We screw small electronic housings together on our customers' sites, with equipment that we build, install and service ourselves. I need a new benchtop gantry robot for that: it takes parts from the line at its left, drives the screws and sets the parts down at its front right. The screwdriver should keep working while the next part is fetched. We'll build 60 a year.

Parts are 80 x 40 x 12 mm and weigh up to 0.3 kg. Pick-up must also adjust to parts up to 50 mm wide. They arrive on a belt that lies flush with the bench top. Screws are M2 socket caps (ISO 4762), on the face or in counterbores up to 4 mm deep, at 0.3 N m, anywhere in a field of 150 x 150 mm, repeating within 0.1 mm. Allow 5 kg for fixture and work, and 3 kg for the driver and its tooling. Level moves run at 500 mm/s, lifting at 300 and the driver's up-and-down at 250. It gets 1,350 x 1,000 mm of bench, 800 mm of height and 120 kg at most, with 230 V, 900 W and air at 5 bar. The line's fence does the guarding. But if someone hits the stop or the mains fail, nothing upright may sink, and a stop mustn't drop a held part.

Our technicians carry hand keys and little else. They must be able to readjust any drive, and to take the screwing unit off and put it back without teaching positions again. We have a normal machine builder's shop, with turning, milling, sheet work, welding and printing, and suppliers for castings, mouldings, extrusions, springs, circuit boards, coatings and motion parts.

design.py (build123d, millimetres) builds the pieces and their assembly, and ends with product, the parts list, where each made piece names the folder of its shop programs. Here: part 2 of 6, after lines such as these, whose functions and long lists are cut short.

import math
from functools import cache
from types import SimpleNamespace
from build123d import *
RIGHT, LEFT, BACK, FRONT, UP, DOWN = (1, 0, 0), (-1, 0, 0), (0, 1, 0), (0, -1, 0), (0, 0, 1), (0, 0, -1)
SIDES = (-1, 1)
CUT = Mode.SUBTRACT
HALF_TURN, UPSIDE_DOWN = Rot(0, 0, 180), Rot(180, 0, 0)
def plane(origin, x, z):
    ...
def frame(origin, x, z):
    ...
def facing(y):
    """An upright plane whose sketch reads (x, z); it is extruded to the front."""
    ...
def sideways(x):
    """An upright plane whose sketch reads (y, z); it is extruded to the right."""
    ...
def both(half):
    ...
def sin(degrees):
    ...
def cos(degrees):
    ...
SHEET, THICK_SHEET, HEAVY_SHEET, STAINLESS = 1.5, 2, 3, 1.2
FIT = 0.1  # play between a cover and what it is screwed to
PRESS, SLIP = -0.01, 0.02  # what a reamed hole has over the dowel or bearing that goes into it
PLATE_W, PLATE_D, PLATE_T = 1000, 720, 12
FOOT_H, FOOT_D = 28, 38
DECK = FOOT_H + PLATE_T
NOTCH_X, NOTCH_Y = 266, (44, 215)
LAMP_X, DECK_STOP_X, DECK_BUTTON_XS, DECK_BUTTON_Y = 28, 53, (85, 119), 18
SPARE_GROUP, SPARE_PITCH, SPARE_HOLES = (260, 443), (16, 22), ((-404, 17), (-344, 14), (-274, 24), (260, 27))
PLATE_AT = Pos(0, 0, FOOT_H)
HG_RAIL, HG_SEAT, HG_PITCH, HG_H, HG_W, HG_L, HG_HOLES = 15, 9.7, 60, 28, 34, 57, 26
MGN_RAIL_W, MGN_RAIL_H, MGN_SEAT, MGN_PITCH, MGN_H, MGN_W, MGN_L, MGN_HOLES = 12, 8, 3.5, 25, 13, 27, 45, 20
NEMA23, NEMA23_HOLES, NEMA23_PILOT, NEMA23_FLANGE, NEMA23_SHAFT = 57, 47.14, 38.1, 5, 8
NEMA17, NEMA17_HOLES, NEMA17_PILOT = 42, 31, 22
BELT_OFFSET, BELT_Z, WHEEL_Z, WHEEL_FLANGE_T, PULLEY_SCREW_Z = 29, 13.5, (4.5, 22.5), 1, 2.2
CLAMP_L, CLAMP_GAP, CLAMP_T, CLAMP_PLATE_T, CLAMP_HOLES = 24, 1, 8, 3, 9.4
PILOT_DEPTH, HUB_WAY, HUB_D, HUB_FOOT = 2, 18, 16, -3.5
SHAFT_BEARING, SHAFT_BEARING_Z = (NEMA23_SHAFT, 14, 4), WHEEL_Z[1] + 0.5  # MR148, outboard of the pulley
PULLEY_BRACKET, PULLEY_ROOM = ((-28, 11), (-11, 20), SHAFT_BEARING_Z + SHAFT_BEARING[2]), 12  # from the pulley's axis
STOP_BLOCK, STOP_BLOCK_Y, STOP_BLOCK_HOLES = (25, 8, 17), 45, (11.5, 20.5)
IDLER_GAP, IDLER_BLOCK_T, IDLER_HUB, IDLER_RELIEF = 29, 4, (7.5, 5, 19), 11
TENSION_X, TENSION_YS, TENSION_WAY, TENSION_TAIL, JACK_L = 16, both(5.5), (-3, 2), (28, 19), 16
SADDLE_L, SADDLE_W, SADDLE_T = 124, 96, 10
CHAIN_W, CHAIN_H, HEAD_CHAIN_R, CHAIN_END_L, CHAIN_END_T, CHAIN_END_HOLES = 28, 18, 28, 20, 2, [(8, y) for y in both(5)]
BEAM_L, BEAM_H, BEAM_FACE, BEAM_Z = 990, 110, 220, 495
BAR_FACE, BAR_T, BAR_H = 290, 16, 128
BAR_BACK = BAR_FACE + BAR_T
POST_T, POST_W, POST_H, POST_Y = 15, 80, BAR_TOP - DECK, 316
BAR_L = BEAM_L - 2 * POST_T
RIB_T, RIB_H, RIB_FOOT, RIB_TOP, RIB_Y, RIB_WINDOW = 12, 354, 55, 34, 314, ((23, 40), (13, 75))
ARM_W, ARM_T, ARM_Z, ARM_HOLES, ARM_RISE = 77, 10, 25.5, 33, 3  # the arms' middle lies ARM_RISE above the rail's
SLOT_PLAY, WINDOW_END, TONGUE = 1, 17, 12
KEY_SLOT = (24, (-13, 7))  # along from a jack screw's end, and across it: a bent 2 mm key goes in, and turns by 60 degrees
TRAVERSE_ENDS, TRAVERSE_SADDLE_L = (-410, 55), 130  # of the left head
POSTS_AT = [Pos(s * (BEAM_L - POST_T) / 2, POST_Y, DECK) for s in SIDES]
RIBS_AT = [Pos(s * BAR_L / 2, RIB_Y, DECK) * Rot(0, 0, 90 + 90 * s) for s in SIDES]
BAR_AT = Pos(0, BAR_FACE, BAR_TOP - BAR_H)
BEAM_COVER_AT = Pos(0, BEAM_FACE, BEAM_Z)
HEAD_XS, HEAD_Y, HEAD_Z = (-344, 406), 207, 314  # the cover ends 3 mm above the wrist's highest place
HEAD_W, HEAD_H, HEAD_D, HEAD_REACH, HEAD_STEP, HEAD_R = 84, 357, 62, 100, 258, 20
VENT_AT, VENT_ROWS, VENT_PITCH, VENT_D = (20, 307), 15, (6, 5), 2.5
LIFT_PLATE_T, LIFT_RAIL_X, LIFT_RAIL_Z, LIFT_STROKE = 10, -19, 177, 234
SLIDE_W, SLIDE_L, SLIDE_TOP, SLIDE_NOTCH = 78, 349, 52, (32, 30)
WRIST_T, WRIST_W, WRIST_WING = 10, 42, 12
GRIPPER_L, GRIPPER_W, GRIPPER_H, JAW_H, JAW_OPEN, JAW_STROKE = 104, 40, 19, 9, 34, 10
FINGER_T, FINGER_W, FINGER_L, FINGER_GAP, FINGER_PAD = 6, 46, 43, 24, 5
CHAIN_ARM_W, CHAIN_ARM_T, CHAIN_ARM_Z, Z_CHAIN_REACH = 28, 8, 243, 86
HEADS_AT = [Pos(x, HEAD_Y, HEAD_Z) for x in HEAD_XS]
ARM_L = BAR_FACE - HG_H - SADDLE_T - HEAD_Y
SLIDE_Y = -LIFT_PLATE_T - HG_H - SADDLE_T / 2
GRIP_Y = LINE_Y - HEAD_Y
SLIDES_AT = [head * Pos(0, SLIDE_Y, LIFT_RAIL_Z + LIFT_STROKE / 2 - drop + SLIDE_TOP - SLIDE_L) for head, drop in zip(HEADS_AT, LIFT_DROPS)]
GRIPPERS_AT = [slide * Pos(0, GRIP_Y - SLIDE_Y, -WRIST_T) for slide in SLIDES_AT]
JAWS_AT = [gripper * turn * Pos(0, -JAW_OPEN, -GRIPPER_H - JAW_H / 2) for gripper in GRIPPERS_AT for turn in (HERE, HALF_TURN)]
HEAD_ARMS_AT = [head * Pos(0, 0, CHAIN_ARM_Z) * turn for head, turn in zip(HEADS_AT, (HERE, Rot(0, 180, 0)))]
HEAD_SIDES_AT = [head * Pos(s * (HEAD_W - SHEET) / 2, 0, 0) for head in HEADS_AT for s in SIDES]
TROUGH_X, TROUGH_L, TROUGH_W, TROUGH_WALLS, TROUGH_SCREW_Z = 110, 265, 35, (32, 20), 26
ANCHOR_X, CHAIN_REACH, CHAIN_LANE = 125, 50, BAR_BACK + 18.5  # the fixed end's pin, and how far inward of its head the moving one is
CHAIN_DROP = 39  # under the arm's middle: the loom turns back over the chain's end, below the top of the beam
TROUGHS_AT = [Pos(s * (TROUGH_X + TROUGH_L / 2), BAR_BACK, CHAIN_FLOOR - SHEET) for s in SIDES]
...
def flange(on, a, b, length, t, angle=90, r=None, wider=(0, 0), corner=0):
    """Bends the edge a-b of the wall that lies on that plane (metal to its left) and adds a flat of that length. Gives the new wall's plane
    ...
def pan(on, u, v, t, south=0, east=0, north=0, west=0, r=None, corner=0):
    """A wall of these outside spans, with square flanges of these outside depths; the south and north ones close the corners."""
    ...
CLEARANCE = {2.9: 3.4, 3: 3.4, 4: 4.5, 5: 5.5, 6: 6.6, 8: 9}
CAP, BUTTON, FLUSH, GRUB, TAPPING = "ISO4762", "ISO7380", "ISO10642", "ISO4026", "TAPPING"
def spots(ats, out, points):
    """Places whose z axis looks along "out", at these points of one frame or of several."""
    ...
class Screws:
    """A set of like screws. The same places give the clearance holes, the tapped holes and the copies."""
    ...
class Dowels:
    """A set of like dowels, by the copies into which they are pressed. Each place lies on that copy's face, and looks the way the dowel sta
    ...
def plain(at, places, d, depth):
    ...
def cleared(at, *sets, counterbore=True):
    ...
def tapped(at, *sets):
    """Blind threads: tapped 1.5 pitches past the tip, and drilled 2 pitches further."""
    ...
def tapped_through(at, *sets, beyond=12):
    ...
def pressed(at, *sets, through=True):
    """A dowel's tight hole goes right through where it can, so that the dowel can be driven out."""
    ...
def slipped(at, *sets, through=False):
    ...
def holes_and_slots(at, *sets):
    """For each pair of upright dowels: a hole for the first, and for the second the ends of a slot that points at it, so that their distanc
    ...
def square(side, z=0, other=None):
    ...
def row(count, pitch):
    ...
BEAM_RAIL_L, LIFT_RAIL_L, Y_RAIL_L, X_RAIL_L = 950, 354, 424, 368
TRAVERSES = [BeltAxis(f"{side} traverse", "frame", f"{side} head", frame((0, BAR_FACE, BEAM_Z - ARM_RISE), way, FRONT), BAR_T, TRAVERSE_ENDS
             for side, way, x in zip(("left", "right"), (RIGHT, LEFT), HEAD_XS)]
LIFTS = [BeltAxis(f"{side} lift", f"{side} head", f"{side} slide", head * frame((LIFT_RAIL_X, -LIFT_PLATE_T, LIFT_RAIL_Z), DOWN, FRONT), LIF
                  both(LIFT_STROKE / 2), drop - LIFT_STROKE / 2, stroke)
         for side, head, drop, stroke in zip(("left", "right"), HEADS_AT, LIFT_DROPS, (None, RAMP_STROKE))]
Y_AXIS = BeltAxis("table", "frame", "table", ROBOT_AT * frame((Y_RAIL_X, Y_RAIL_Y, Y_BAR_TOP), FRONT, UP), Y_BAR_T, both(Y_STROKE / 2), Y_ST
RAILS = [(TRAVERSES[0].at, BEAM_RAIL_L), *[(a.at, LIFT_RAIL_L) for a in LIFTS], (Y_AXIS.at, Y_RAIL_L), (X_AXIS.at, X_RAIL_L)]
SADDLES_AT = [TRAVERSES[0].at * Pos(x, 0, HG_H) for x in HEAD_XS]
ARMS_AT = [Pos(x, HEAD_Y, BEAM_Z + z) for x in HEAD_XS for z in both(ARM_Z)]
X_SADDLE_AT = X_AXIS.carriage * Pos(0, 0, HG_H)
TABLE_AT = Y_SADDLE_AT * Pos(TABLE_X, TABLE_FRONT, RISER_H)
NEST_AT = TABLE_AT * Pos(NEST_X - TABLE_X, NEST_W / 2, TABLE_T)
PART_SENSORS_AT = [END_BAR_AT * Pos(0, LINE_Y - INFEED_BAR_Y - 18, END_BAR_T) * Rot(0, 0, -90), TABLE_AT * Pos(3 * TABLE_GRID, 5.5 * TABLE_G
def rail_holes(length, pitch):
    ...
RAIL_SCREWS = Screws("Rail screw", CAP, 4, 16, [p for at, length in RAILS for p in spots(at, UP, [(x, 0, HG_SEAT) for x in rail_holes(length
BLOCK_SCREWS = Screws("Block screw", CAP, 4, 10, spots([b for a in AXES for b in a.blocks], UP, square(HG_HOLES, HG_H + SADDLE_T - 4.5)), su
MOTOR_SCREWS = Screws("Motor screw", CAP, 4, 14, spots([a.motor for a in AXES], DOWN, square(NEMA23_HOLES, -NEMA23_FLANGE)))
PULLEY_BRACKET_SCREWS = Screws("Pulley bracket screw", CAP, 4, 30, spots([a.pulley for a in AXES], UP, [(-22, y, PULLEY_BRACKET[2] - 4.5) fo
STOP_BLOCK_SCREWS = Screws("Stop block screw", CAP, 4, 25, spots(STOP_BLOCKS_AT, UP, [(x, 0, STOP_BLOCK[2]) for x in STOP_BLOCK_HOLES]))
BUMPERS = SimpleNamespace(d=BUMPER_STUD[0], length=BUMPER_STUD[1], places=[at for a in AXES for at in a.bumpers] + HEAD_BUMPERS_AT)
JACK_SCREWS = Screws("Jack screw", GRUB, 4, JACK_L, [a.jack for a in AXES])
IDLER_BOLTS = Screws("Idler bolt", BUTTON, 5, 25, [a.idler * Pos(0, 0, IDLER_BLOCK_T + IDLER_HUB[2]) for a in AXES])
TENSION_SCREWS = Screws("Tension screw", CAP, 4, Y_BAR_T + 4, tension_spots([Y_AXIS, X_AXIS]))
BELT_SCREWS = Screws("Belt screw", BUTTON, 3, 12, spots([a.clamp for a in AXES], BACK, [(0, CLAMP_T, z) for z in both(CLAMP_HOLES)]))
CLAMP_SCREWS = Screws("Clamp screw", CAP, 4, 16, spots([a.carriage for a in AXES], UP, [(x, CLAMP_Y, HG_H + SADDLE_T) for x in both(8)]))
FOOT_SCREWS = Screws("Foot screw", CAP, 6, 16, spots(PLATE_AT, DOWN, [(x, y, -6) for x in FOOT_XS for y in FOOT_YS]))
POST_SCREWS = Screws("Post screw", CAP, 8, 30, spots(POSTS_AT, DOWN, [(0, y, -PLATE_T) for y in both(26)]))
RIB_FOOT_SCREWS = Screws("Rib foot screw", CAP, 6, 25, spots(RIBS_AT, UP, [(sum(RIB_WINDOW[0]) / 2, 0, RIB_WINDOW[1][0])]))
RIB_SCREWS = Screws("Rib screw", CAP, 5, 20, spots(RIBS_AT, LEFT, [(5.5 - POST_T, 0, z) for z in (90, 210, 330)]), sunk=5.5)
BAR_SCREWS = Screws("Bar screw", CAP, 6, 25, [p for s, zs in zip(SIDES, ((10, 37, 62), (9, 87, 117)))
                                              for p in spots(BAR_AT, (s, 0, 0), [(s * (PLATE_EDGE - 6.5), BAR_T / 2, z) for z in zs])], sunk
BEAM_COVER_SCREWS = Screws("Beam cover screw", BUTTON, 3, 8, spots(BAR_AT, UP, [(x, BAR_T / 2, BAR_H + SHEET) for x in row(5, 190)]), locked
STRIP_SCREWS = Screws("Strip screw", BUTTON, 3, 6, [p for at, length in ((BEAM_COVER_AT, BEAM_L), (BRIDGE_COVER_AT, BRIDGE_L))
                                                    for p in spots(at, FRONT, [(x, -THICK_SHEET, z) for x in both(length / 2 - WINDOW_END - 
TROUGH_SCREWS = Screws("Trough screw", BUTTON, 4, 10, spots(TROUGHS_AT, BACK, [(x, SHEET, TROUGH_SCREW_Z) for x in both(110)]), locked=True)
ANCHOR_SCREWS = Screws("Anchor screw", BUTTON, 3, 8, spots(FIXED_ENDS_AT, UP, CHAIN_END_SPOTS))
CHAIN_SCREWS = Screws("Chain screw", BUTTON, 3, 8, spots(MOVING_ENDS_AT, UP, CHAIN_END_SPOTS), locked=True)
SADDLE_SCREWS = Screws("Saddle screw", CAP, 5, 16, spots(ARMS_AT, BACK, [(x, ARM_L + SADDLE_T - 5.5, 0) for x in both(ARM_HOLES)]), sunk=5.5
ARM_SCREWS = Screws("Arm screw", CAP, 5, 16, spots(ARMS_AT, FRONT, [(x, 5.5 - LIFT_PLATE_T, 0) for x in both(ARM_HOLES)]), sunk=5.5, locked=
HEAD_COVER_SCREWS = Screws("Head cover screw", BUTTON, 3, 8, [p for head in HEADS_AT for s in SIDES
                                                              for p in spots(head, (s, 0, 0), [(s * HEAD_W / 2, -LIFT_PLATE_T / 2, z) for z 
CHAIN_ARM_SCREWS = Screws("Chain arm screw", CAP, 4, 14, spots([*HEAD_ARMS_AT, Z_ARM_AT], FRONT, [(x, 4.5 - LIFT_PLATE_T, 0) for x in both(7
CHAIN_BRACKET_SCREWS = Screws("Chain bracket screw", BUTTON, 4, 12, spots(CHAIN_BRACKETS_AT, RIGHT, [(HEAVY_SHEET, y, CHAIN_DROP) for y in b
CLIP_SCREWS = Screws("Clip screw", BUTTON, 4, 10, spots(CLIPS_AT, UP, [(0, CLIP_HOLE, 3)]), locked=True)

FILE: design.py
WRIST_SCREWS = Screws("Wrist screw", CAP, 5, 16, spots(SLIDES_AT, DOWN, [(x, 0, 5.5 - WRIST_T) for x in both(30)]), sunk=5.5, locked=True)
GRIPPER_SCREWS = Screws("Gripper screw", CAP, 4, 12, spots(GRIPPERS_AT, UP, [(0, y, WRIST_T - 4.5) for y in both(33)]))
FINGER_SCREWS = Screws("Finger screw", CAP, 3, 10, spots(JAWS_AT, FRONT, [(x, 2 - FINGER_T, 0) for x in row(3, 10)]), sunk=2)

ROBOT_SCREWS = Screws("Robot screw", CAP, 6, 25, spots(ROBOT_FLOOR, UP, [(x, y, 0) for x, y in PAD_SPOTS]))
BRACKET_SCREWS = Screws("Bracket screw", CAP, 5, 12, spots(BRACKETS_AT, UP, [(x, 10, THICK_SHEET) for x in both(9)]), locked=True)
Y_WALL_SCREWS = Screws("Y wall screw", CAP, 6, 20, spots(Y_WALLS_AT, DOWN, [(x, 0, -CHASSIS_T) for x in both(30)]))
Y_BAR_SCREWS = Screws("Y bar screw", CAP, 5, 16, spots(Y_WALLS_AT, FRONT, [(x, 5.5 - Y_WALL_T / 2, Y_BAR_TOP - CHASSIS_T - Y_BAR_T / 2) for x in both(34)]), sunk=5.5)
Y_COVER_SCREWS = Screws("Y cover screw", BUTTON, 4, 10, spots(Y_WALLS_AT, FRONT, [(x, -Y_WALL_T / 2 - FIT - SHEET, Y_COVER_TOP - CHASSIS_T - 11) for x in both(22)]), locked=True)
Y_TOP_SCREWS = Screws("Y top screw", BUTTON, 3, 8, spots(Y_WALLS_AT, UP, [(0, 0, Y_COVER_TOP - CHASSIS_T)]), locked=True)
RISER_XS = [x - TABLE_X for x in both((SADDLE_L - RISER_W) / 2)]
TABLE_SCREWS = Screws("Table screw", CAP, 5, 16, spots(TABLE_AT, UP, [(x, y, TABLE_T - 5.5) for x in RISER_XS for y in TABLE_SCREW_YS]), sunk=5.5, locked=True)
NEST_SCREWS = Screws("Nest screw", CAP, 4, 10, spots(NEST_AT, UP, [(x + dx, 0, NEST_H - POCKET[2] - 4.2) for x in row(2, NEST_PITCH) for dx in both(30)]), sunk=4.2, locked=True)
PART_SENSOR_SCREWS = Screws("Part sensor screw", CAP, 4, 10, spots(PART_SENSORS_AT, UP, [(0, 0, 3)]), locked=True)
PORT_PLATE_SCREWS = Screws("Port plate screw", BUTTON, 3, 8, spots(PORT_PLATE_AT, FRONT, [(x, 0, CHASSIS_T / 2) for x in (PORT_X[0] + 5, PORT_X[1] - 5)]))
DSUBS_AT = [PORT_PLATE_AT * frame((x, 0, PORT_Z), RIGHT, FRONT) for x in DSUB_XS]
JACKPOSTS_AT = spots(DSUBS_AT, UP, [(x, 0, 1) for x in both(DSUB_HOLES / 2)])
REAR_PLATE_SCREWS = Screws("Rear plate screw", BUTTON, 3, 8, spots(REAR_PLATE_AT, BACK, [(x, SHEET, CHASSIS_T / 2) for x in row(3, 130)]), locked=True)
NOSE_SCREWS = Screws("Nose screw", BUTTON, 3, 8, [p for s in SIDES for p in spots(ROBOT_AT, (s, 0, 0), [(s * HOUSING_W / 2, 49, CHASSIS_T / 2)])], locked=True)
HOUSING_SCREWS = Screws("Housing screw", BUTTON, 3, 8, [p for s in SIDES for p in spots(ROBOT_AT, (s, 0, 0), [(s * HOUSING_W / 2, y, CHASSIS_T / 2) for y in (90, 260, 445)])], locked=True)
HOUSING_TOP_SCREWS = Screws("Housing top screw", BUTTON, 3, 6, spots(ROBOT_AT, UP, [(s * x, y, HOUSING_H) for x, y in ((160, 94), (160, 83), (57, 88)) for s in SIDES]), locked=True)
CLEAT_SCREWS = Screws("Cleat screw", CAP, 4, 20, spots(CLEATS_AT, LEFT, [(4 - CLEAT[0], y, -CLEAT[2] / 2) for y in both(15)]), sunk=4)
REAR_TOP_SCREWS = Screws("Rear top screw", BUTTON, 3, 8, spots(CLEATS_AT, UP, [(-CLEAT_SCREW_X, y, SHEET) for y in both(28)]), locked=True)
SCREEN_SCREWS = Screws("Screen screw", CAP, 3, 5, spots(PANEL_AT * Pos(*SCREEN_AT), DOWN, square(119, 0, 73)), locked=True)
COLUMN_SCREWS = Screws("Column screw", CAP, 6, 20, spots(COLUMNS_AT, DOWN, [(0, y, -CHASSIS_T) for y in row(3, 37)]))
COLUMN_COVER_SCREWS = Screws("Column cover screw", BUTTON, 4, 8, [p for c in COLUMNS_AT for s in SIDES
                                                                  for p in spots(c, (0, s, 0), [(-5, s * (COLUMN_W / 2 + FIT + SHEET), z) for z in (122, 285)])], locked=True)
CONTROLLER_SCREWS = Screws("Controller screw", CAP, 4, 12, spots(CONTROLLER_AT, RIGHT, [(3, y, 55) for y in both(37)]))
BRIDGE_SCREWS = Screws("Bridge screw", CAP, 6, 20, [p for c in COLUMNS_AT for p in spots(Pos(c.position), FRONT, [(0, 6.5 - COLUMN_W / 2 - BRIDGE_BAR_T, COLUMN_H - z) for z in (10, 36)])], sunk=6.5, locked=True)
BRIDGE_POSTS_AT = spots(BRIDGE_BAR_AT, FRONT, [(x, 0, 134) for x in both(182)])
BRIDGE_FACE_SCREWS = Screws("Bridge face screw", BUTTON, 4, 8, [p * Pos(0, 0, BRIDGE_POST_L + SHEET) for p in BRIDGE_POSTS_AT], locked=True)
BRIDGE_TOP_SCREWS = Screws("Bridge top screw", BUTTON, 3, 8, spots(BRIDGE_BAR_AT, UP, [(x, BRIDGE_BAR_T / 2, BRIDGE_H - SHEET) for x in row(4, 100)]), locked=True)

Z_PLATE_SCREWS = Screws("Z plate screw", CAP, 4, 14, spots(X_SADDLE_AT, UP, [(Z_HEAD_SHIFT + x, ARM_RISE + y, SADDLE_T + X_ARM_L + Z_PLATE_T - 4.5)
                                                                         for x in (-32, 25) for y in both(ARM_Z)]), sunk=4.5)  # clear of rail and ball screw
Z_RAIL_SCREWS = Screws("Z rail screw", CAP, 3, 8, spots(Z_RAIL_AT, UP, [(x, 0, MGN_SEAT) for x in rail_holes(Z_RAIL_L, MGN_PITCH)]))
THRUST_SCREWS = Screws("Bearing block screw", CAP, 4, 45, spots(THRUST_AT, FRONT, [(x, 4.5 - THRUST_BLOCK[1], 8.5) for x in both(16)]), sunk=4.5)
THRUST_CAP_SCREWS = Screws("Bearing cap screw", CAP, 3, 8, spots(THRUST_CAP_AT, UP, square(19, THRUST_CAP_T, 21)))
MOUNT_SCREWS = Screws("Mount screw", CAP, 4, 14, spots(MOUNT_AT, FRONT, [(x, -SCREW_Y - Z_PLATE_T - 6, -13) for x in both(15)]))
Z_MOTOR_SCREWS = Screws("Z motor screw", CAP, 3, 12, spots(MOUNT_AT, DOWN, square(NEMA17_HOLES)))
COUPLING_SCREWS = Screws("Coupling set screw", GRUB, 3, 6, spots(SCREW_AT, FRONT, [(0, -8.5, COUPLING_Z + 4), (0, -8, COUPLING_Z + COUPLING_L - 4)]))
Z_BLOCK_SCREWS = Screws("Z block screw", CAP, 3, 20, spots(Z_BLOCKS_AT, UP, square(MGN_HOLES, MGN_H + 17)), sunk=14)
NUT_SCREWS = Screws("Nut screw", CAP, 4, 16, spots(NUT_AT, DOWN, [(x, 0, -NUT_FLANGE) for x in both(NUT_PCD / 2)]))
Z_SLIDE_SCREWS = Screws("Z slide screw", CAP, 4, 12, spots(Z_SLIDE_AT, FRONT, [(Z_RAIL_X, 4.5, Z_BLOCKS_Z + z) for z in both(22.5)] + [(30, 4.5, Z_BLOCKS_Z + sum(LUG_Z) / 2)]), sunk=4.5, locked=True)
FLOAT_RAIL_SCREWS = Screws("Float rail screw", CAP, 3, 8, spots(FLOAT_RAIL_AT, UP, [(x, 0, MGN_SEAT) for x in rail_holes(FLOAT_RAIL_L, MGN_PITCH)]))
FLOAT_BLOCK_SCREWS = Screws("Float block screw", CAP, 3, 6, spots(FLOAT_BLOCK_AT, UP, square(MGN_HOLES, MGN_H + 3)), sunk=4)
SPRING_BAR_SCREWS = Screws("Spring bar screw", CAP, 4, 20, spots(SPRING_BAR_AT, FRONT, [(x, -14, SPRING_BAR_T / 2) for x in both(9)]))
CLAMP_HOLE_X, CLAMP_HOLE_ZS = 18, (7, 23)
DRIVER_SCREWS = Screws("Driver clamp screw", CAP, 4, 20, spots(DRIVER_AT, FRONT, [(x, 7 - DRIVER_CLAMP[1], z) for x in both(CLAMP_HOLE_X) for z in CLAMP_HOLE_ZS]), sunk=7)
SEAT_SCREWS = Screws("Driver seat screw", CAP, 4, 14, spots(DRIVER_AT, BACK, [(x, DRIVER_CLAMP[1] + FLOAT_PLATE_T, CLAMP_HOLE_ZS[0]) for x in both(CLAMP_HOLE_X)]))
GUIDE_BOLTS = Screws("Guide bolt", CAP, 4, 80, spots(SPRINGS_AT, DOWN, [(0, 0, 3 - DRIVER_CLAMP[2])]), sunk=3)
HOLDER_SCREWS = Screws("Holder screw", CAP, 4, 14, spots(FLOAT_PLATE_AT, BACK, [(0, 0, HOLDER_Z + HOLDER_T / 2)]))
EJECTOR_SCREWS = Screws("Ejector screw", CAP, 3, 20, spots(EJECTOR_AT, FRONT, [(0, -14, z) for z in both(10)]))
FILTER_SCREWS = Screws("Filter screw", BUTTON, 3, 6, spots(FILTER_AT, LEFT, [(-3, 0, 17)]))
Z_COVER_SCREWS = Screws("Z cover screw", BUTTON, 3, 8, [p for s in SIDES for p in spots(Z_HEAD_AT, (s, 0, 0), [(s * Z_COVER_W / 2, -Z_PLATE_T / 2, z) for z in (35, 222)])], locked=True)

SHELF_POST_SCREWS = Screws("Shelf post screw", CAP, 6, 20, spots(SHELF_POST_AT, DOWN, [(0, y, -CHASSIS_T) for y in both(33)]))
SHELF_BLOCK_SCREWS = Screws("Shelf block screw", CAP, 5, 30, spots(SHELF_BLOCK_AT, LEFT, [(5.5 - SHELF_BLOCK[0], y, -34) for y in both(28)]), sunk=5.5)
SHELF_PLATE_SCREWS = Screws("Shelf plate screw", CAP, 5, 16, spots(SHELF_BLOCK_AT, UP, [(-SHELF_BLOCK[0] / 2, y, SHELF_PLATE_T - 5.5) for y in both(30)]), sunk=5.5, locked=True)
PRESENTER_FEET = [(x, y, 0) for x in (18, 72) for y in both(45)]
PRESENTER_SCREWS = Screws("Presenter screw", CAP, 4, 16, spots(PRESENTER_AT * Pos(0, 0, 4.5 - THICK_SHEET - SHELF_PLATE_T), DOWN, PRESENTER_FEET), sunk=4.5)
GUARD_SCREWS = Screws("Guard screw", BUTTON, 3, 6, spots(SHELF_GUARD_AT, BACK, [(0, THICK_SHEET, z) for z in (14, 32)]))

DRIVE_SCREWS = Screws("Drive screw", CAP, 4, 8, spots(DRIVES_AT, UP, [(x, 0, 3) for x in both(DRIVE_HOLES / 2)]), locked=True)
SUPPLY_BASE, SUPPLY_SIDE = square(150, 0, 50), [(x, SUPPLY[1] / 2, 12.5) for x in both(75)]
SUPPLY_SCREWS = Screws("Supply screw", BUTTON, 4, 6, spots(CARRIER_AT, DOWN, SUPPLY_BASE), locked=True)
CARRIER_SCREWS = Screws("Carrier screw", CAP, 4, 8, spots(CARRIER_AT, UP, [(x, 50, THICK_SHEET) for x in both(CARRIER_L / 2 - 7)]), locked=True)
SUPPLY_SIDE_SCREWS = Screws("Supply side screw", BUTTON, 4, 12, spots(SUPPLIES_AT[1] * Pos(0, MOUNTING_T + THICK_SHEET, 0), BACK, SUPPLY_SIDE))
DIN_SCREWS = Screws("DIN rail screw", BUTTON, 4, 6, [p for at, length in ((ROBOT_DIN_AT, DIN_LONG), *[(at, DIN_SHORT) for at in CABINET_DINS_AT])
                                                     for p in spots(at, UP, [(x, 0, 1) for x in both(length / 2 - 15)])], locked=True)
BOARD_POSTS_AT = spots(BOARDS_AT, UP, square(BOARD_HOLES[0], -BOARD_LIFT, BOARD_HOLES[1]))
BOARD_SCREWS = Screws("Board screw", BUTTON, 3, 6, [p * Pos(0, 0, BOARD_LIFT + BOARD_T) for p in BOARD_POSTS_AT], locked=True)
INLET_SCREWS = Screws("Inlet screw", BUTTON, 3, 6, spots(INLET_AT, UP, [(x, 0, 3) for x in both(20)]))
EARTH_SCREWS = Screws("Earth screw", CAP, 4, 6, [ROBOT_FLOOR * Pos(-120, 505, 1), CABINET_WALL * Pos(-200, 75, 1), Pos(480, 530, DECK + 1)], locked=True)
MOUNTING_SCREWS = Screws("Mounting screw", BUTTON, 4, 8, spots(CABINET_AT, RIGHT, [(CABINET_W, y, z) for y in (66, 170) for z in (62, 182)]), locked=True)
CABINET_SCREWS = Screws("Cabinet screw", CAP, 5, 12, spots(CABINET_AT, UP, [(x, y, THICK_SHEET) for x in (28, 80) for y in (26, 209)]), locked=True)
CABINET_END_YS = (CABINET_LAP - 7, CABINET_D - CABINET_LAP + 7)
CABINET_END_SCREWS = Screws("Cabinet end screw", BUTTON, 3, 6, spots(CABINET_AT, RIGHT, [(CABINET_W, y, z) for y in CABINET_END_YS for z in (110, 300)]), locked=True)
LID_SCREWS = Screws("Lid screw", BUTTON, 3, 6, spots(CABINET_AT, LEFT, [(0, y, z) for y in CABINET_END_YS for z in (32, 255)])
                    + spots(CABINET_AT, UP, [(CABINET_W / 2, y, CABINET_H) for y in CABINET_END_YS]), locked=True)
FAN_HOLE_SPOTS = [(s * FAN_HOLES / 2, -s * FAN_HOLES / 2) for s in SIDES]
FAN_SCREWS = Screws("Fan screw", BUTTON, 3, 10, spots(FANS_AT, DOWN, [(x, y, -SHEET) for x, y in FAN_HOLE_SPOTS]), locked=True)
LINK_SCREWS = Screws("Link screw", CAP, 4, 12, spots(LINK_AT, UP, [(-12, y, 3) for y in both(33)]), locked=True)
VALVE_BASE_SCREWS = Screws("Valve base screw", BUTTON, 4, 8, spots(VALVE_BOX_AT, UP, [(x, -70, SHEET) for x in both(50)]), locked=True)
MANIFOLD_SCREWS = Screws("Manifold screw", CAP, 4, 30, spots(MANIFOLD_AT, UP, [(x, 0, 20) for x in both(42)]))
VALVE_COVER_SCREWS = Screws("Valve cover screw", BUTTON, 3, 6, [p for s in SIDES for p in spots(VALVE_BOX_AT, (s, 0, 0), [(s * VALVE_BOX_W / 2, y, 11) for y in both(65)])], locked=True)
REGULATOR_SCREWS = Screws("Regulator screw", BUTTON, 4, 10, spots(REGULATOR_BRACKET_AT, LEFT, [(-THICK_SHEET, y, 13) for y in (-23, 21)]), locked=True)

INFEED_BRIDGE_SCREWS = Screws("Infeed bridge screw", CAP, 4, 10, spots(INFEED_BRIDGE_AT, UP, [(0, y, BRIDGE_T - 4.2) for y in (-96, 102)]), sunk=4.2, locked=True)
END_BAR_SCREWS = Screws("End bar screw", CAP, 5, 16, spots(END_BAR_AT, UP, [(0, y, END_BAR_T - 5.5) for y in both(INFEED_BAR_L / 2 - 10)]), sunk=5.5)
SLIDER_SCREWS = Screws("Slider screw", CAP, 4, 10, spots(SLIDERS_AT, UP, [(0, y, SLIDER_T - SLIDER_RECESS) for y in (21, 40)]))
HANGER_SCREWS = Screws("Hanger screw", CAP, 4, 12, spots(HANGERS_AT[:2] + HANGERS_AT[4:], RIGHT, [(HANGER_T, 0, HANGER_SCREW_Z - GUIDE_Z - GUIDE_T)]), locked=True)
SLOT_SCREWS = Screws("Slot screw", CAP, 4, 20, spots(HANGERS_AT[2:4], RIGHT, [(HANGER_T, 0, DECK + END_BAR_T / 2 - GUIDE_Z - GUIDE_T)]))
GUIDE_SCREWS = Screws("Guide screw", BUTTON, 3, 6, spots(HANGERS_AT, UP, [(x, 0, HANGER_T) for x in (13, 21)]))
TRAY_SCREWS = Screws("Tray screw", FLUSH, 3, 8, spots(TRAY_AT, UP, [(x, -20, THICK_SHEET) for x in both(34)]), locked=True)
STAY_SCREWS = Screws("Stay screw", BUTTON, 4, 10, spots(Pos(TRAY_AT.position.X, NOTCH_Y[0], FOOT_H), DOWN, [(x, -STAY_SCREW_Y, -HEAVY_SHEET) for x in both(22)]), locked=True)
RAMP_SCREWS = Screws("Ramp screw", FLUSH, 3, 6, spots(RAMP_AT, UP, [(x, RAMP_L - 16, THICK_SHEET) for x in row(3, 22)]), locked=True)
BUTTON_BOX_SCREWS = Screws("Button box screw", BUTTON, 4, 8, spots(BUTTON_BOX_AT, DOWN, [(x, BUTTON_BOX_D / 2 + 9, -STAINLESS) for x in both(36)]), locked=True)
TEACH_SCREWS = Screws("Teach box screw", TAPPING, 2.9, 9.5, spots(TEACH_AT, DOWN, square(TEACH_W - 12, 2.6, TEACH_D - 12)), sunk=2.6)

# Dowels locate what sets a taught place, and each rail is pushed against a row of pins
RAIL_BEDS = ("Beam bar-1", "Lift plate-1", "Lift plate-2", "Y bar-1", "Bridge bar-1")
RAIL_PINS = Dowels("Rail pin", 4, 12, 8.5, {bed: spots(at, UP, [(x, -HG_RAIL / 2 - 2, 0) for x in row(length // 240 + 1, 240)]) for bed, (at, length) in zip(RAIL_BEDS, RAILS)})
Z_RAIL_PINS = Dowels("Z rail pin", 3, 8, 5.5, {"Z plate-1": spots(Z_RAIL_AT, UP, [(x, MGN_RAIL_W / 2 + 1.5, 0) for x in both(75)])})
POST_DOWELS = Dowels("Post dowel", 6, 20, PLATE_T, {"Base plate-1": spots(POSTS_AT, UP, [(0, y, 0) for y in both(12)])})
ROBOT_DOWELS = Dowels("Robot dowel", 6, 28, PLATE_T, {"Base plate-1": spots(ROBOT_AT, UP, [(x, y + way * 28, -PAD_H) for (x, y), way in zip(PAD_SPOTS[::3], (1, -1))])})
BEAM_DOWELS = Dowels("Beam dowel", 6, 24, POST_T, {post: spots(BAR_AT, (-s, 0, 0), [(s * BAR_L / 2, BAR_T / 2, z) for z in (24, 102)])
                                                   for post, s in zip(("Left post-1", "Right post-1"), SIDES)})
CHASSIS_DOWELS = Dowels("Chassis dowel", 6, 16, 10, {
    **{f"Column-{k + 1}": spots(Pos(at.position), DOWN, [(0, y, 0) for y in both(18.5)]) for k, at in enumerate(COLUMNS_AT)},
    **{f"Y wall-{k + 1}": spots(Pos(at.position), DOWN, [(x, 0, 0) for x in both(15)]) for k, at in enumerate(Y_WALLS_AT)}})

CHASSIS_HOLES, CHASSIS_SLOTS = holes_and_slots(ROBOT_AT, ROBOT_DOWELS, CHASSIS_DOWELS)
CHASSIS_FIT = CHASSIS_DOWELS.d + SLIP
BAR_DOWELS = Dowels("Bar dowel", 6, 20, Y_WALL_T, {
    **{f"Y wall-{k + 1}": spots(at, BACK, [(x, Y_WALL_T / 2, Y_BAR_TOP - CHASSIS_T - Y_BAR_T / 2) for x in both(20)]) for k, at in enumerate(Y_WALLS_AT)},
    "Bridge bar-1": spots([Pos(column.position) for column in COLUMNS_AT], BACK, [(0, -COLUMN_W / 2, COLUMN_H - 23)])})
PLATE_DOWELS = Dowels("Plate dowel", 4, 16, SADDLE_T, {
    **{f"Traverse saddle-{h + 1}": spots(ARMS_AT[2 * h:2 * h + 2], FRONT, [(0, ARM_L, 0)]) for h in range(2)},
    **{f"Lift plate-{h + 1}": spots(ARMS_AT[2 * h:2 * h + 2], BACK, [(0, 0, 0)]) for h in range(2)},
    "Table-1": spots(TABLE_AT, DOWN, [(x, TABLE_DOWEL_Y, 0) for x in RISER_XS]),
    "Z plate-1": spots(X_SADDLE_AT, DOWN, [(Z_HEAD_SHIFT + 9 * s, ARM_RISE + s * ARM_Z, SADDLE_T + X_ARM_L) for s in SIDES])})
NEST_DOWELS = Dowels("Dowel", 6, 14, 9, {"Table-1": spots(NEST_AT, UP, [(x, 0, 0) for x in row(2, NEST_PITCH)])})
SHELF_DOWELS = Dowels("Shelf dowel", 6, 20, 10, {"Shelf block-1": spots(SHELF_BLOCK_AT, RIGHT, [(0, y, -34) for y in both(16)])})
FLOAT_DOWELS = Dowels("Float dowel", 3, 12, FLOAT_PLATE_T, {"Float plate-1": spots(FLOAT_PLATE_AT, FRONT, [  # they keep the nozzle on the bit's axis
    (s * x, -FLOAT_PLATE_T, z) for x, z in ((12, CLAMP_Z + DRIVER_CLAMP[2] / 2), (7.5, HOLDER_Z + HOLDER_T / 2)) for s in SIDES])})


def behind(screws, grip):
    return [place * Pos(0, 0, -grip) * Rot(180, 0, 0) for place in screws.places]


# Sheet that is too thin for a thread takes M3 clinch nuts
STRIP_NUTS, INLET_NUTS = behind(STRIP_SCREWS, THICK_SHEET + SHEET), behind(INLET_SCREWS, 3 + SHEET)
CABINET_NUTS = sorted(behind(CABINET_END_SCREWS, THICK_SHEET + SHEET) + behind(LID_SCREWS, 2 * SHEET), key=lambda at: round(at.position.Y))
CLINCH_HOLE = 4.2
CLINCH_NUTS_AT = {"Beam cover": STRIP_NUTS[:4], "Bridge cover": STRIP_NUTS[4:], "Panel": behind(HOUSING_TOP_SCREWS, 2 * SHEET), "Rear plate": INLET_NUTS,
                  "Z cover": behind(FILTER_SCREWS, 3 + SHEET), "Shelf": behind(GUARD_SCREWS, 2 * THICK_SHEET), "Cabinet front": CABINET_NUTS[:5],
                  "Cabinet rear": CABINET_NUTS[5:], "Valve base": behind(VALVE_COVER_SCREWS, 2 * SHEET + FIT)}


def clinched(at, piece):
    plain(at, CLINCH_NUTS_AT[piece], CLINCH_HOLE, THICK_SHEET)


# ---------------------------------------------------------------- belt drive pieces

def drive_holes(at, *axes):
    """What a belt axis needs of the bar that carries it."""
    tapped_through(at, RAIL_SCREWS, MOTOR_SCREWS, PULLEY_BRACKET_SCREWS, STOP_BLOCK_SCREWS)
    pressed(at, RAIL_PINS)
    for axis in axes:
        seat(NEMA23_PILOT + 0.1, at.inverse() * axis.motor * UPSIDE_DOWN, PILOT_DEPTH)
        plain(at, [axis.pulley], HUB_WAY, axis.wall)
        slots(Plane(at.inverse() * axis.idler).offset(-axis.wall), [[(TENSION_X + x, y) for x in TENSION_WAY] for y in TENSION_YS], CLEARANCE[4], axis.wall)
        plain(at, [axis.idler], IDLER_RELIEF, axis.wall)  # for the tip of the idler's bolt
        plain(at, [axis.sensor], 8, axis.wall)  # M8 x 1 for the home switch


def make_belt_clamp():
    with BuildPart() as clamp:
        block(both(CLAMP_L / 2), (0, CLAMP_T), (CLAMP_GAP - BELT_Z, HG_H - BELT_Z))
        cleared(Y_AXIS.clamp, BELT_SCREWS)
        tapped(Y_AXIS.clamp, CLAMP_SCREWS)
    return clamp.part


def make_pulley_bracket():
    """Its bearing takes three quarters of the belt's pull off the motor; its side wall carries the bumper at the home end."""
    along, across, height = PULLEY_BRACKET
    with BuildPart() as bracket:
        block(along, across, (0, height))
        block((-PULLEY_ROOM, 3 * PULLEY_ROOM), (-3 * PULLEY_ROOM, PULLEY_ROOM), (0, SHAFT_BEARING_Z), r=8, mode=CUT)
        seat(SHAFT_BEARING[1] + PRESS, Pos(0, 0, height), SHAFT_BEARING[2])  # N7
        cleared(Y_AXIS.pulley, PULLEY_BRACKET_SCREWS)
        tapped(Y_AXIS.pulley, BUMPERS)
    return bracket.part


def make_stop_block():
    """Carries the bumper at the far end; the belt's jack screw bears on its back."""
    length, width, height = STOP_BLOCK
    with BuildPart() as stop:
        block((0, length), both(width / 2), (0, height))
        cleared(Y_AXIS.stop_blocks[0], STOP_BLOCK_SCREWS)
        tapped(Y_AXIS.stop_blocks[0], BUMPERS)
    return stop.part


def make_tension_block():
    """Carries the idler, and slides along the stop block as the jack screw in its tail is turned."""
    (tail, height), bend, inner = TENSION_TAIL, 2 * IDLER_BLOCK_T, -10.5
    guide = STOP_BLOCK_Y - STOP_BLOCK[1] / 2 - BELT_OFFSET - FIT
    with BuildPart() as plate:
        prism(Plane.XY, [(-10, inner, 3), (tail - bend, inner), (tail - bend, guide), (-10, guide, 3)], IDLER_BLOCK_T)
        flange(Plane.XY, (tail - bend, inner), (tail - bend, guide), height - bend, IDLER_BLOCK_T, wider=(STOP_BLOCK[1] + 1, 0), corner=2)
        tapped_through(Y_AXIS.idler, IDLER_BOLTS, TENSION_SCREWS, JACK_SCREWS, beyond=0)
    return plate.part


# ---------------------------------------------------------------- base plate and front gantry

def make_base_plate():
    half = PLATE_W / 2
    edge = [(half, 0, 5), (half, NOTCH_Y[0], 2), (NOTCH_X, NOTCH_Y[0], 6), (NOTCH_X, NOTCH_Y[1], 6), (half, NOTCH_Y[1], 2), (half, PLATE_D, 5)]
    spare = [(s * SPARE_GROUP[0] + dx, SPARE_GROUP[1] + dy) for s in SIDES for dx, dy, _ in square(SPARE_PITCH[0], 0, SPARE_PITCH[1])]
    with BuildPart() as plate:
        prism(Plane.XY, edge + [(-x, y, r) for x, y, r in reversed(edge)], PLATE_T)
        holes(Plane.XY, [(x, DECK_BUTTON_Y) for x in (LAMP_X, DECK_STOP_X, *DECK_BUTTON_XS)], 16, PLATE_T)  # M16 x 1 for the controls
        holes(Plane.XY, spare, 5, PLATE_T)  # M5
        holes(Plane.XY, SPARE_HOLES, 4, PLATE_T)  # M4
        cleared(PLATE_AT, POST_SCREWS)
        pressed(PLATE_AT, POST_DOWELS, ROBOT_DOWELS)
        tapped_through(PLATE_AT, FOOT_SCREWS, RIB_FOOT_SCREWS, ROBOT_SCREWS, BRACKET_SCREWS, CABINET_SCREWS, LINK_SCREWS, VALVE_BASE_SCREWS, MANIFOLD_SCREWS,
                       INFEED_BRIDGE_SCREWS, END_BAR_SCREWS, TRAY_SCREWS, STAY_SCREWS, BUTTON_BOX_SCREWS)
        plain(PLATE_AT, EARTH_SCREWS.places[2:], EARTH_SCREWS.d, 1 + PLATE_T)
        tapped(PLATE_AT, CLIP_SCREWS)  # from below
    return plate.part


def post(at):
    with BuildPart() as upright:
        block(both(POST_T / 2), both(POST_W / 2), (0, POST_H))
        cleared(at, BAR_SCREWS, RIB_SCREWS)
        tapped(at, POST_SCREWS)
        pressed(at, BEAM_DOWELS)
        slipped(at, POST_DOWELS)
        tapped_through(at, REGULATOR_SCREWS, CLIP_SCREWS)
    return upright.part


def make_left_post():
    return post(POSTS_AT[0])


def make_right_post():
    return post(POSTS_AT[1])


def make_post_rib():
    face = facing(RIB_T / 2)
    with BuildPart() as rib:
        prism(face, [(0, 0), (RIB_FOOT, 0), (RIB_FOOT, 80), (RIB_TOP, RIB_H, 4), (0, RIB_H)], RIB_T)
        prism(face, oblong(*RIB_WINDOW, 3.5), RIB_T, CUT)
        cleared(RIBS_AT[0], RIB_FOOT_SCREWS)
        tapped(RIBS_AT[0], RIB_SCREWS)
    return rib.part


def make_beam_bar():
    with BuildPart() as bar:
        block(both(BAR_L / 2), (0, BAR_T), (0, BAR_H))
        drive_holes(BAR_AT, *TRAVERSES)
        tapped(BAR_AT, BAR_SCREWS, BEAM_COVER_SCREWS)
        tapped_through(BAR_AT, TROUGH_SCREWS, CLIP_SCREWS)
        slipped(BAR_AT, BEAM_DOWELS)
    return bar.part


def window(length):
    """The opening for the two arms, with a tongue at each end for the strip."""
    end, tongue = length / 2 - WINDOW_END + 4, length / 2 - WINDOW_END - TONGUE + 3
    outer, inner = ARM_Z + ARM_T / 2 + SLOT_PLAY, ARM_Z - ARM_T / 2 - SLOT_PLAY
    side = [(end, -outer, 1), (end, -inner, 1), (tongue, -inner, 1), (tongue, inner, 1), (end, inner, 1), (end, outer, 1)]
    prism(facing(SHEET), side + [(-x, -z, r) for x, z, r in side], SHEET, CUT)


def strip(at, length):
    with BuildPart() as flat:
        prism(facing(0), oblong(both(length / 2 - WINDOW_END + 3), both(ARM_Z - ARM_T / 2 - SLOT_PLAY), 2), THICK_SHEET)
        cleared(at, STRIP_SCREWS)
    return flat.part


INWARD = plane((0, 0, 0), LEFT, BACK)  # a cover's front: the sketch reads (-x, z), and flanges go to the rear


def make_beam_cover():
    post_y = POST_Y - POST_W / 2 - BEAM_FACE - 1
    with BuildPart() as cover:
        pan(INWARD, both(BEAM_L / 2), both(BEAM_H / 2), SHEET, north=BAR_BACK - BEAM_FACE, south=BAR_FACE - BEAM_FACE - 1, east=post_y, west=post_y)
        for s in SIDES:
            block(sorted((s * (BAR_L / 2 - 1), s * BEAM_L)), (post_y, BAR_FACE), (-BEAM_H, 0), mode=CUT)
        window(BEAM_L)
        for axis, s in zip(TRAVERSES, (1, -1)):  # the left belt's jack screw is reached from above, the right one's from below
            x, y, z = (BEAM_COVER_AT.inverse() * axis.jack).position
            block(sorted((x, x + s * KEY_SLOT[0])), [y + way for way in KEY_SLOT[1]], sorted((z, s * BEAM_H)), r=2, mode=CUT)
        cleared(BEAM_COVER_AT, BEAM_COVER_SCREWS)
        clinched(BEAM_COVER_AT, "Beam cover")
    return cover.part


def make_beam_strip():
    return strip(BEAM_COVER_AT, BEAM_L)


def make_chain_trough():
    """Guides a head's drag chain; it is open at its inner end, where the cables leave"""
    with BuildPart() as trough:
        pan(Plane.XY, both(TROUGH_L / 2), (0, TROUGH_W), SHEET, south=TROUGH_WALLS[0], north=TROUGH_WALLS[1], corner=3)
        cleared(TROUGHS_AT[0], TROUGH_SCREWS)
        for at in TROUGHS_AT:
            cleared(at, ANCHOR_SCREWS)
    return trough.part


def make_traverse_saddle():
    """Joins a head's arms to its guide blocks and belt clamp"""
    with BuildPart() as saddle:
        block(both(TRAVERSE_SADDLE_L / 2), both(SADDLE_W / 2), (0, SADDLE_T), r=5)
        cleared(SADDLES_AT[0], BLOCK_SCREWS, SADDLE_SCREWS)
        pressed(SADDLES_AT[0], PLATE_DOWELS)
        for at in SADDLES_AT:
            cleared(at, CLAMP_SCREWS)
            tapped(at, BUMPERS)
    return saddle.part


def make_saddle_arm():
    with BuildPart() as arm:
        block(both(ARM_W / 2), (0, ARM_L), both(ARM_T / 2))
        block(both(ARM_HOLES - 9), (13, ARM_L - 13), both(ARM_T / 2), r=8, mode=CUT)
        tapped(ARMS_AT[0], SADDLE_SCREWS, ARM_SCREWS)
        slipped(ARMS_AT[0], PLATE_DOWELS)
    return arm.part


# ---------------------------------------------------------------- handling heads

def make_lift_plate():
    """Carries rail, motor and cover"""
    with BuildPart() as plate:
        block(both(HEAD_W / 2 - SHEET - FIT), (-LIFT_PLATE_T, 0), (0, LIFT_RAIL_L))
        drive_holes(HEADS_AT[0], LIFTS[0])
        tapped_through(HEADS_AT[1], STOP_BLOCK_SCREWS)
        pressed(HEADS_AT[0], PLATE_DOWELS)
        cleared(HEADS_AT[0], ARM_SCREWS, CHAIN_ARM_SCREWS)
        tapped(HEADS_AT[0], HEAD_COVER_SCREWS)
    return plate.part


def make_lift_slide():
    face, half, (notch_w, notch_h) = facing(SADDLE_T / 2), SLIDE_W / 2, SLIDE_NOTCH
    with BuildPart() as slide:
        prism(face, [(-half, 0), (-notch_w / 2, 0), (-notch_w / 2, notch_h, 5), (notch_w / 2, notch_h, 5), (notch_w / 2, 0), (half, 0),
                     (half, SLIDE_L, 3), (-half, SLIDE_L, 3)], SADDLE_T)
        holes(face, [(23, 33), (-13, 60)], 5, SADDLE_T)
        holes(face, [(x, SLIDE_L - SLIDE_TOP - 75) for x in both(ARM_HOLES)], 5.5, SADDLE_T)  # a key reaches the arm screws, and the head comes off whole
        cleared(SLIDES_AT[0], BLOCK_SCREWS, CLAMP_SCREWS)
        tapped(SLIDES_AT[0], WRIST_SCREWS)
    return slide.part


def make_wrist_plate():
    wing = SLIDE_Y - GRIP_Y
    side = [(WRIST_W / 2, -GRIPPER_L / 2, 2), (WRIST_W / 2, wing - WRIST_WING, 5), (SLIDE_W / 2, wing - WRIST_WING, 3),
            (SLIDE_W / 2, wing + WRIST_WING, 3), (WRIST_W / 2, wing + WRIST_WING, 5), (WRIST_W / 2, GRIPPER_L / 2, 2)]
    adjust = [((0, s * 12), (0, s * 40)) for s in SIDES]
    with BuildPart() as plate:
        prism(Plane.XY, side + [(-x, y, r) for x, y, r in reversed(side)], WRIST_T)
        slots(Plane.XY, adjust, CLEARANCE[4], WRIST_T)
        slots(Plane.XY.offset(WRIST_T - 4.5), adjust, 8, 4.5)
        cleared(GRIPPERS_AT[0], WRIST_SCREWS)
    return plate.part


def make_finger():
    half, gap, pad_top = FINGER_W / 2, FINGER_GAP / 2, 10 - FINGER_L
    side = [(gap, -24, 5), (gap, -FINGER_L, 1), (half, -FINGER_L, 1), (half, -12, 2), (15, -4, 5), (15, 4, 1)]
    with BuildPart() as finger:
        prism(facing(FINGER_PAD), side + [(-x, z, r) for x, z, r in reversed(side)], FINGER_PAD + FINGER_T)
        block(both(FINGER_W), (0, FINGER_PAD), (pad_top, FINGER_L), mode=CUT)  # leaves a pad inside each tip
        cleared(JAWS_AT[0], FINGER_SCREWS)
    return finger.part


def make_head_cover():
    """Front, top and rear of a head in one strip, welded between two sides."""
    half, front = HEAD_W / 2 - SHEET, INWARD.offset(-HEAD_D)
    with BuildPart() as cover:
        prism(front, oblong(both(half), (0, HEAD_H - HEAD_R)), SHEET)
        top = flange(front, (half, HEAD_H - HEAD_R), (-half, HEAD_H - HEAD_R), HEAD_D + HEAD_REACH - HEAD_R - 2 * SHEET, SHEET, r=HEAD_R - SHEET)
        flange(*top, HEAD_H - HEAD_STEP - 2 * SHEET, SHEET)
    return cover.part


def make_head_side():
    face = sideways(-SHEET / 2)
    vents = [(VENT_AT[0] + y, VENT_AT[1] + z) for k, z in enumerate(row(VENT_ROWS, VENT_PITCH[1])) for y in row(VENT_ROWS - 2 * abs(k - VENT_ROWS // 2), VENT_PITCH[0])]
    with BuildPart() as side:
        prism(face, [(-HEAD_D, 0), (0, 0, 2), (0, HEAD_STEP, 1), (HEAD_REACH, HEAD_STEP), (HEAD_REACH, HEAD_H, 2 * SHEET), (-HEAD_D, HEAD_H, HEAD_R)], SHEET)
        holes(face, vents, VENT_D, SHEET)
        holes(face, [(HEAD_REACH - 28, HEAD_STEP + 7)], 3.4, SHEET)
        cleared(HEAD_SIDES_AT[0], HEAD_COVER_SCREWS)
    return side.part


def make_chain_arm():
    """Reaches over the beam to the head's chain; the right head's is turned over"""
    half = CHAIN_ARM_W / 2
    with BuildPart() as arm:
        block(both(half), (0, CHAIN_LANE - HEAD_Y + half), both(CHAIN_ARM_T / 2))
        tapped(HEAD_ARMS_AT[0], CHAIN_ARM_SCREWS, CHAIN_BRACKET_SCREWS)
    return arm.part


def make_chain_bracket():
    """Hangs from the arm, and carries the chain's moving end"""
    reach = CHAIN_REACH - CHAIN_ARM_W / 2 + CHAIN_END_L - 5
    with BuildPart() as bracket:
        pan(Plane.XY, (0, reach), both(CHAIN_W / 2), HEAVY_SHEET, west=CHAIN_DROP + 7, corner=3)
        cleared(CHAIN_BRACKETS_AT[0], CHAIN_BRACKET_SCREWS)
        tapped_through(CHAIN_BRACKETS_AT[0], CHAIN_SCREWS, beyond=0)
    return bracket.part


# ---------------------------------------------------------------- the robot's base

def make_chassis():
    """Steel floor of the robot"""
    front, rear, back = SHEET + FIT, HOUSING_D - SHEET, PORT_Y + HEAVY_SHEET
    corner, motor_y = NOSE_R - front, Y_AXIS.motor.position.Y - ROBOT_Y
    with BuildPart() as chassis:
        prism(Plane.XY, [(-CHASSIS_X, front, corner), (PORT_X[0] - 6, front), (PORT_X[0] - 6, back, 2), (PORT_X[1] + 6, back, 2), (PORT_X[1] + 6, front),
                         (CHASSIS_X, front, corner), (CHASSIS_X, rear, 2), (-CHASSIS_X, rear, 2)], CHASSIS_T)
        with Locations((Y_RAIL_X + BELT_OFFSET, motor_y)):
            Box(NEMA23 + 8, NEMA23 + 8, 2 * CHASSIS_T, mode=CUT)
        slots(Plane.XY, [((x, start), (x, end)) for x in row(7, 14) for start, end in FLOOR_VENT_YS], FLOOR_VENT_W, CHASSIS_T)
        cleared(ROBOT_AT, Y_WALL_SCREWS, COLUMN_SCREWS, ROBOT_SCREWS, SHELF_POST_SCREWS)
        plain(ROBOT_AT, behind(SUPPLY_SCREWS, 0), 10, CHASSIS_T)  # for the heads under the supply's carrier
        holes(Plane.XY, CHASSIS_HOLES, CHASSIS_FIT, CHASSIS_T)  # for the dowels of base plate, columns and Y walls
        slots(Plane.XY, CHASSIS_SLOTS, CHASSIS_FIT, CHASSIS_T)
        tapped_through(ROBOT_AT, CARRIER_SCREWS, DRIVE_SCREWS, DIN_SCREWS, EARTH_SCREWS)
        plain(ROBOT_AT, BOARD_POSTS_AT[:4], 3, CHASSIS_T)
        tapped(ROBOT_AT, PORT_PLATE_SCREWS, REAR_PLATE_SCREWS, NOSE_SCREWS, HOUSING_SCREWS)
    return chassis.part


def make_supply_carrier():
    """Lets the motor supply be unscrewed from above"""
    with BuildPart() as carrier:
        block(both(CARRIER_L / 2), both(SUPPLY[1] / 2), (0, THICK_SHEET), r=3)
        cleared(CARRIER_AT, SUPPLY_SCREWS, CARRIER_SCREWS)
    return carrier.part


def slope(y):
    """Height of the panel's underside at this depth."""
    return NOSE_H + y * cos(PANEL_LEAN) / sin(PANEL_LEAN)


PANEL_CREST = HOUSING_H - 2 * SHEET - HOUSING_R * (1 - sin(PANEL_LEAN))
PANEL_L = (PANEL_CREST - NOSE_H) / cos(PANEL_LEAN)

def make_nose():
    """The rolled skirt under the panel."""
    half, flat = HOUSING_W / 2, HOUSING_W / 2 - NOSE_R
    with BuildPart(mode=Mode.PRIVATE) as above:  # what the panel cuts off a corner, square to the sheet
        ways = [(sin(a), -cos(a), slope(NOSE_R * (1 - cos(a)))) for a in range(0, 91, 10)]
        loft([Face(Wire.make_polygon([(flat + r * x, NOSE_R + r * y, z) for r, z in ((NOSE_R - 5, low), (NOSE_R + 5, low), (NOSE_R + 5, HOUSING_H), (NOSE_R - 5, HOUSING_H))]))
              for x, y, low in ways])
    with BuildPart() as nose:
        revolve(Face(Wire.make_polygon([(flat, 0, -SKIRT), (flat, SHEET, -SKIRT), (flat, SHEET, HOUSING_H - 1), (flat, 0, HOUSING_H - 1)])), Axis((flat, NOSE_R, 0), UP), 90)
        add(above.part, mode=CUT)
        prism(sideways(half - SHEET), [(NOSE_R, -SKIRT), (NOSE_D, -SKIRT), (NOSE_D, PANEL_CREST), (PANEL_L * sin(PANEL_LEAN), PANEL_CREST), (NOSE_R, slope(NOSE_R))], SHEET)
        mirror(about=Plane.YZ)
        block(both(flat), (0, SHEET), (-SKIRT, NOSE_H))
        block(PORT_X, (0, SHEET), (-SKIRT, PORT_H), mode=CUT)
        cleared(ROBOT_AT, NOSE_SCREWS)
    return nose.part


def make_panel():
    """The sloping control panel, welded onto the nose; its top flange lies under the housing."""
    half, flat, corner = HOUSING_W / 2, HOUSING_W / 2 - NOSE_R, NOSE_R / sin(PANEL_LEAN)
    lap = half - HOUSING_R - SHEET - 0.5
    with BuildPart() as panel:
        with BuildSketch():
            with Locations(*[(s * flat, corner) for s in SIDES]):
                Ellipse(NOSE_R, corner)
            Polygon((-half, corner), (half, corner), (half, 2 * corner), (-half, 2 * corner), align=None, mode=CUT)
            Polygon((-flat, 0), (flat, 0), (flat, corner), (half, corner), (half, PANEL_L), (-half, PANEL_L), (-half, corner), (-flat, corner), align=None)
            with Locations(SCREEN_AT):
                RectangleRounded(SCREEN_CASE[0] + 1, SCREEN_CASE[1] + 1, 1, mode=CUT)
            with Locations(*PANEL_BUTTONS):
                Circle(16.2 / 2, mode=CUT)  # 16 mm push buttons
            with Locations(PANEL_STOP):
                Circle(22.3 / 2, mode=CUT)  # 22 mm stop button
        extrude(amount=SHEET)
        wall, _, _ = flange(Plane.XY, (lap, PANEL_L), (-lap, PANEL_L), PANEL_LAP, SHEET, angle=PANEL_LEAN - 90, r=HOUSING_R)
        prism(wall, oblong((lap - Y_WALL_W / 2 - 2, lap + Y_WALL_W / 2 + 2), (8, 2 * PANEL_LAP), 2), SHEET, CUT)
        cleared(PANEL_AT, SCREEN_SCREWS)
        clinched(PANEL_AT, "Panel")
    return panel.part


LIP_X, LIP_L = Y_BAR_W / 2 + SHEET, HOUSING_H - Y_BAR_TOP - 2 * SHEET - 0.3  # a lip that the Y bar backs, and that walls the belt off from the electrics


def housing_half(s):
    """Top and side of the robot's base. It slides out sideways, and lays the electrics open."""
    top, edge, front = plane((0, 0, HOUSING_H), LEFT, DOWN), HOUSING_W / 2 - HOUSING_R - SHEET, NOSE_D + 0.5
    along = lambda x, start, end: [(-s * x, start), (-s * x, end)][::-s]
    with BuildPart() as half:
        prism(top, oblong(sorted((-s * LIP_X, -s * edge)), (front, HOUSING_SEAM)), SHEET)
        flange(top, *along(edge, front, HOUSING_SEAM), HOUSING_H + SKIRT - HOUSING_R - SHEET, SHEET, r=HOUSING_R, wider=(HOUSING_D - HOUSING_SEAM, 0)[::-s])
        flange(top, *along(LIP_X, HOUSING_SEAM, front + PANEL_LAP + 6), LIP_L, SHEET)
        holes(Plane.XY.offset(HOUSING_H - SHEET), STRAP_SOCKETS, 8.2, SHEET)
        plain(ROBOT_AT, ROBOT_HOLES_AT[:1], GLAND_HOLE, SHEET)
        plain(ROBOT_AT, [place * UPSIDE_DOWN for place in SHELF_DOWELS.places], SHELF_DOWELS.d + 1, SHEET)  # the shelf's dowels pass freely
        cleared(ROBOT_AT, HOUSING_SCREWS, HOUSING_TOP_SCREWS, SHELF_BLOCK_SCREWS)
    return half.part


def make_left_housing():
    return housing_half(-1)


def make_right_housing():
    return housing_half(1)


def make_port_plate():
    face = facing(HEAVY_SHEET)
    with BuildPart() as plate:
        prism(face, oblong((PORT_X[0] - 3, PORT_X[1] + 3), (-SKIRT, 27), 2), HEAVY_SHEET)
        for x in DSUB_XS:
            prism(face.shift_origin((x, HEAVY_SHEET, PORT_Z)), oblong(*[both(size / 2) for size in DSUB_OPENING], 1), HEAVY_SHEET, CUT)
        prism(face, oblong((ROCKER_X - 9.6, ROCKER_X + 9.6), (PORT_Z - 6.5, PORT_Z + 6.5)), HEAVY_SHEET, CUT)  # 19 x 13 rocker
        cleared(PORT_PLATE_AT, PORT_PLATE_SCREWS)
        plain(PORT_PLATE_AT, JACKPOSTS_AT, 3, 1 + HEAVY_SHEET)  # M3
    return plate.part
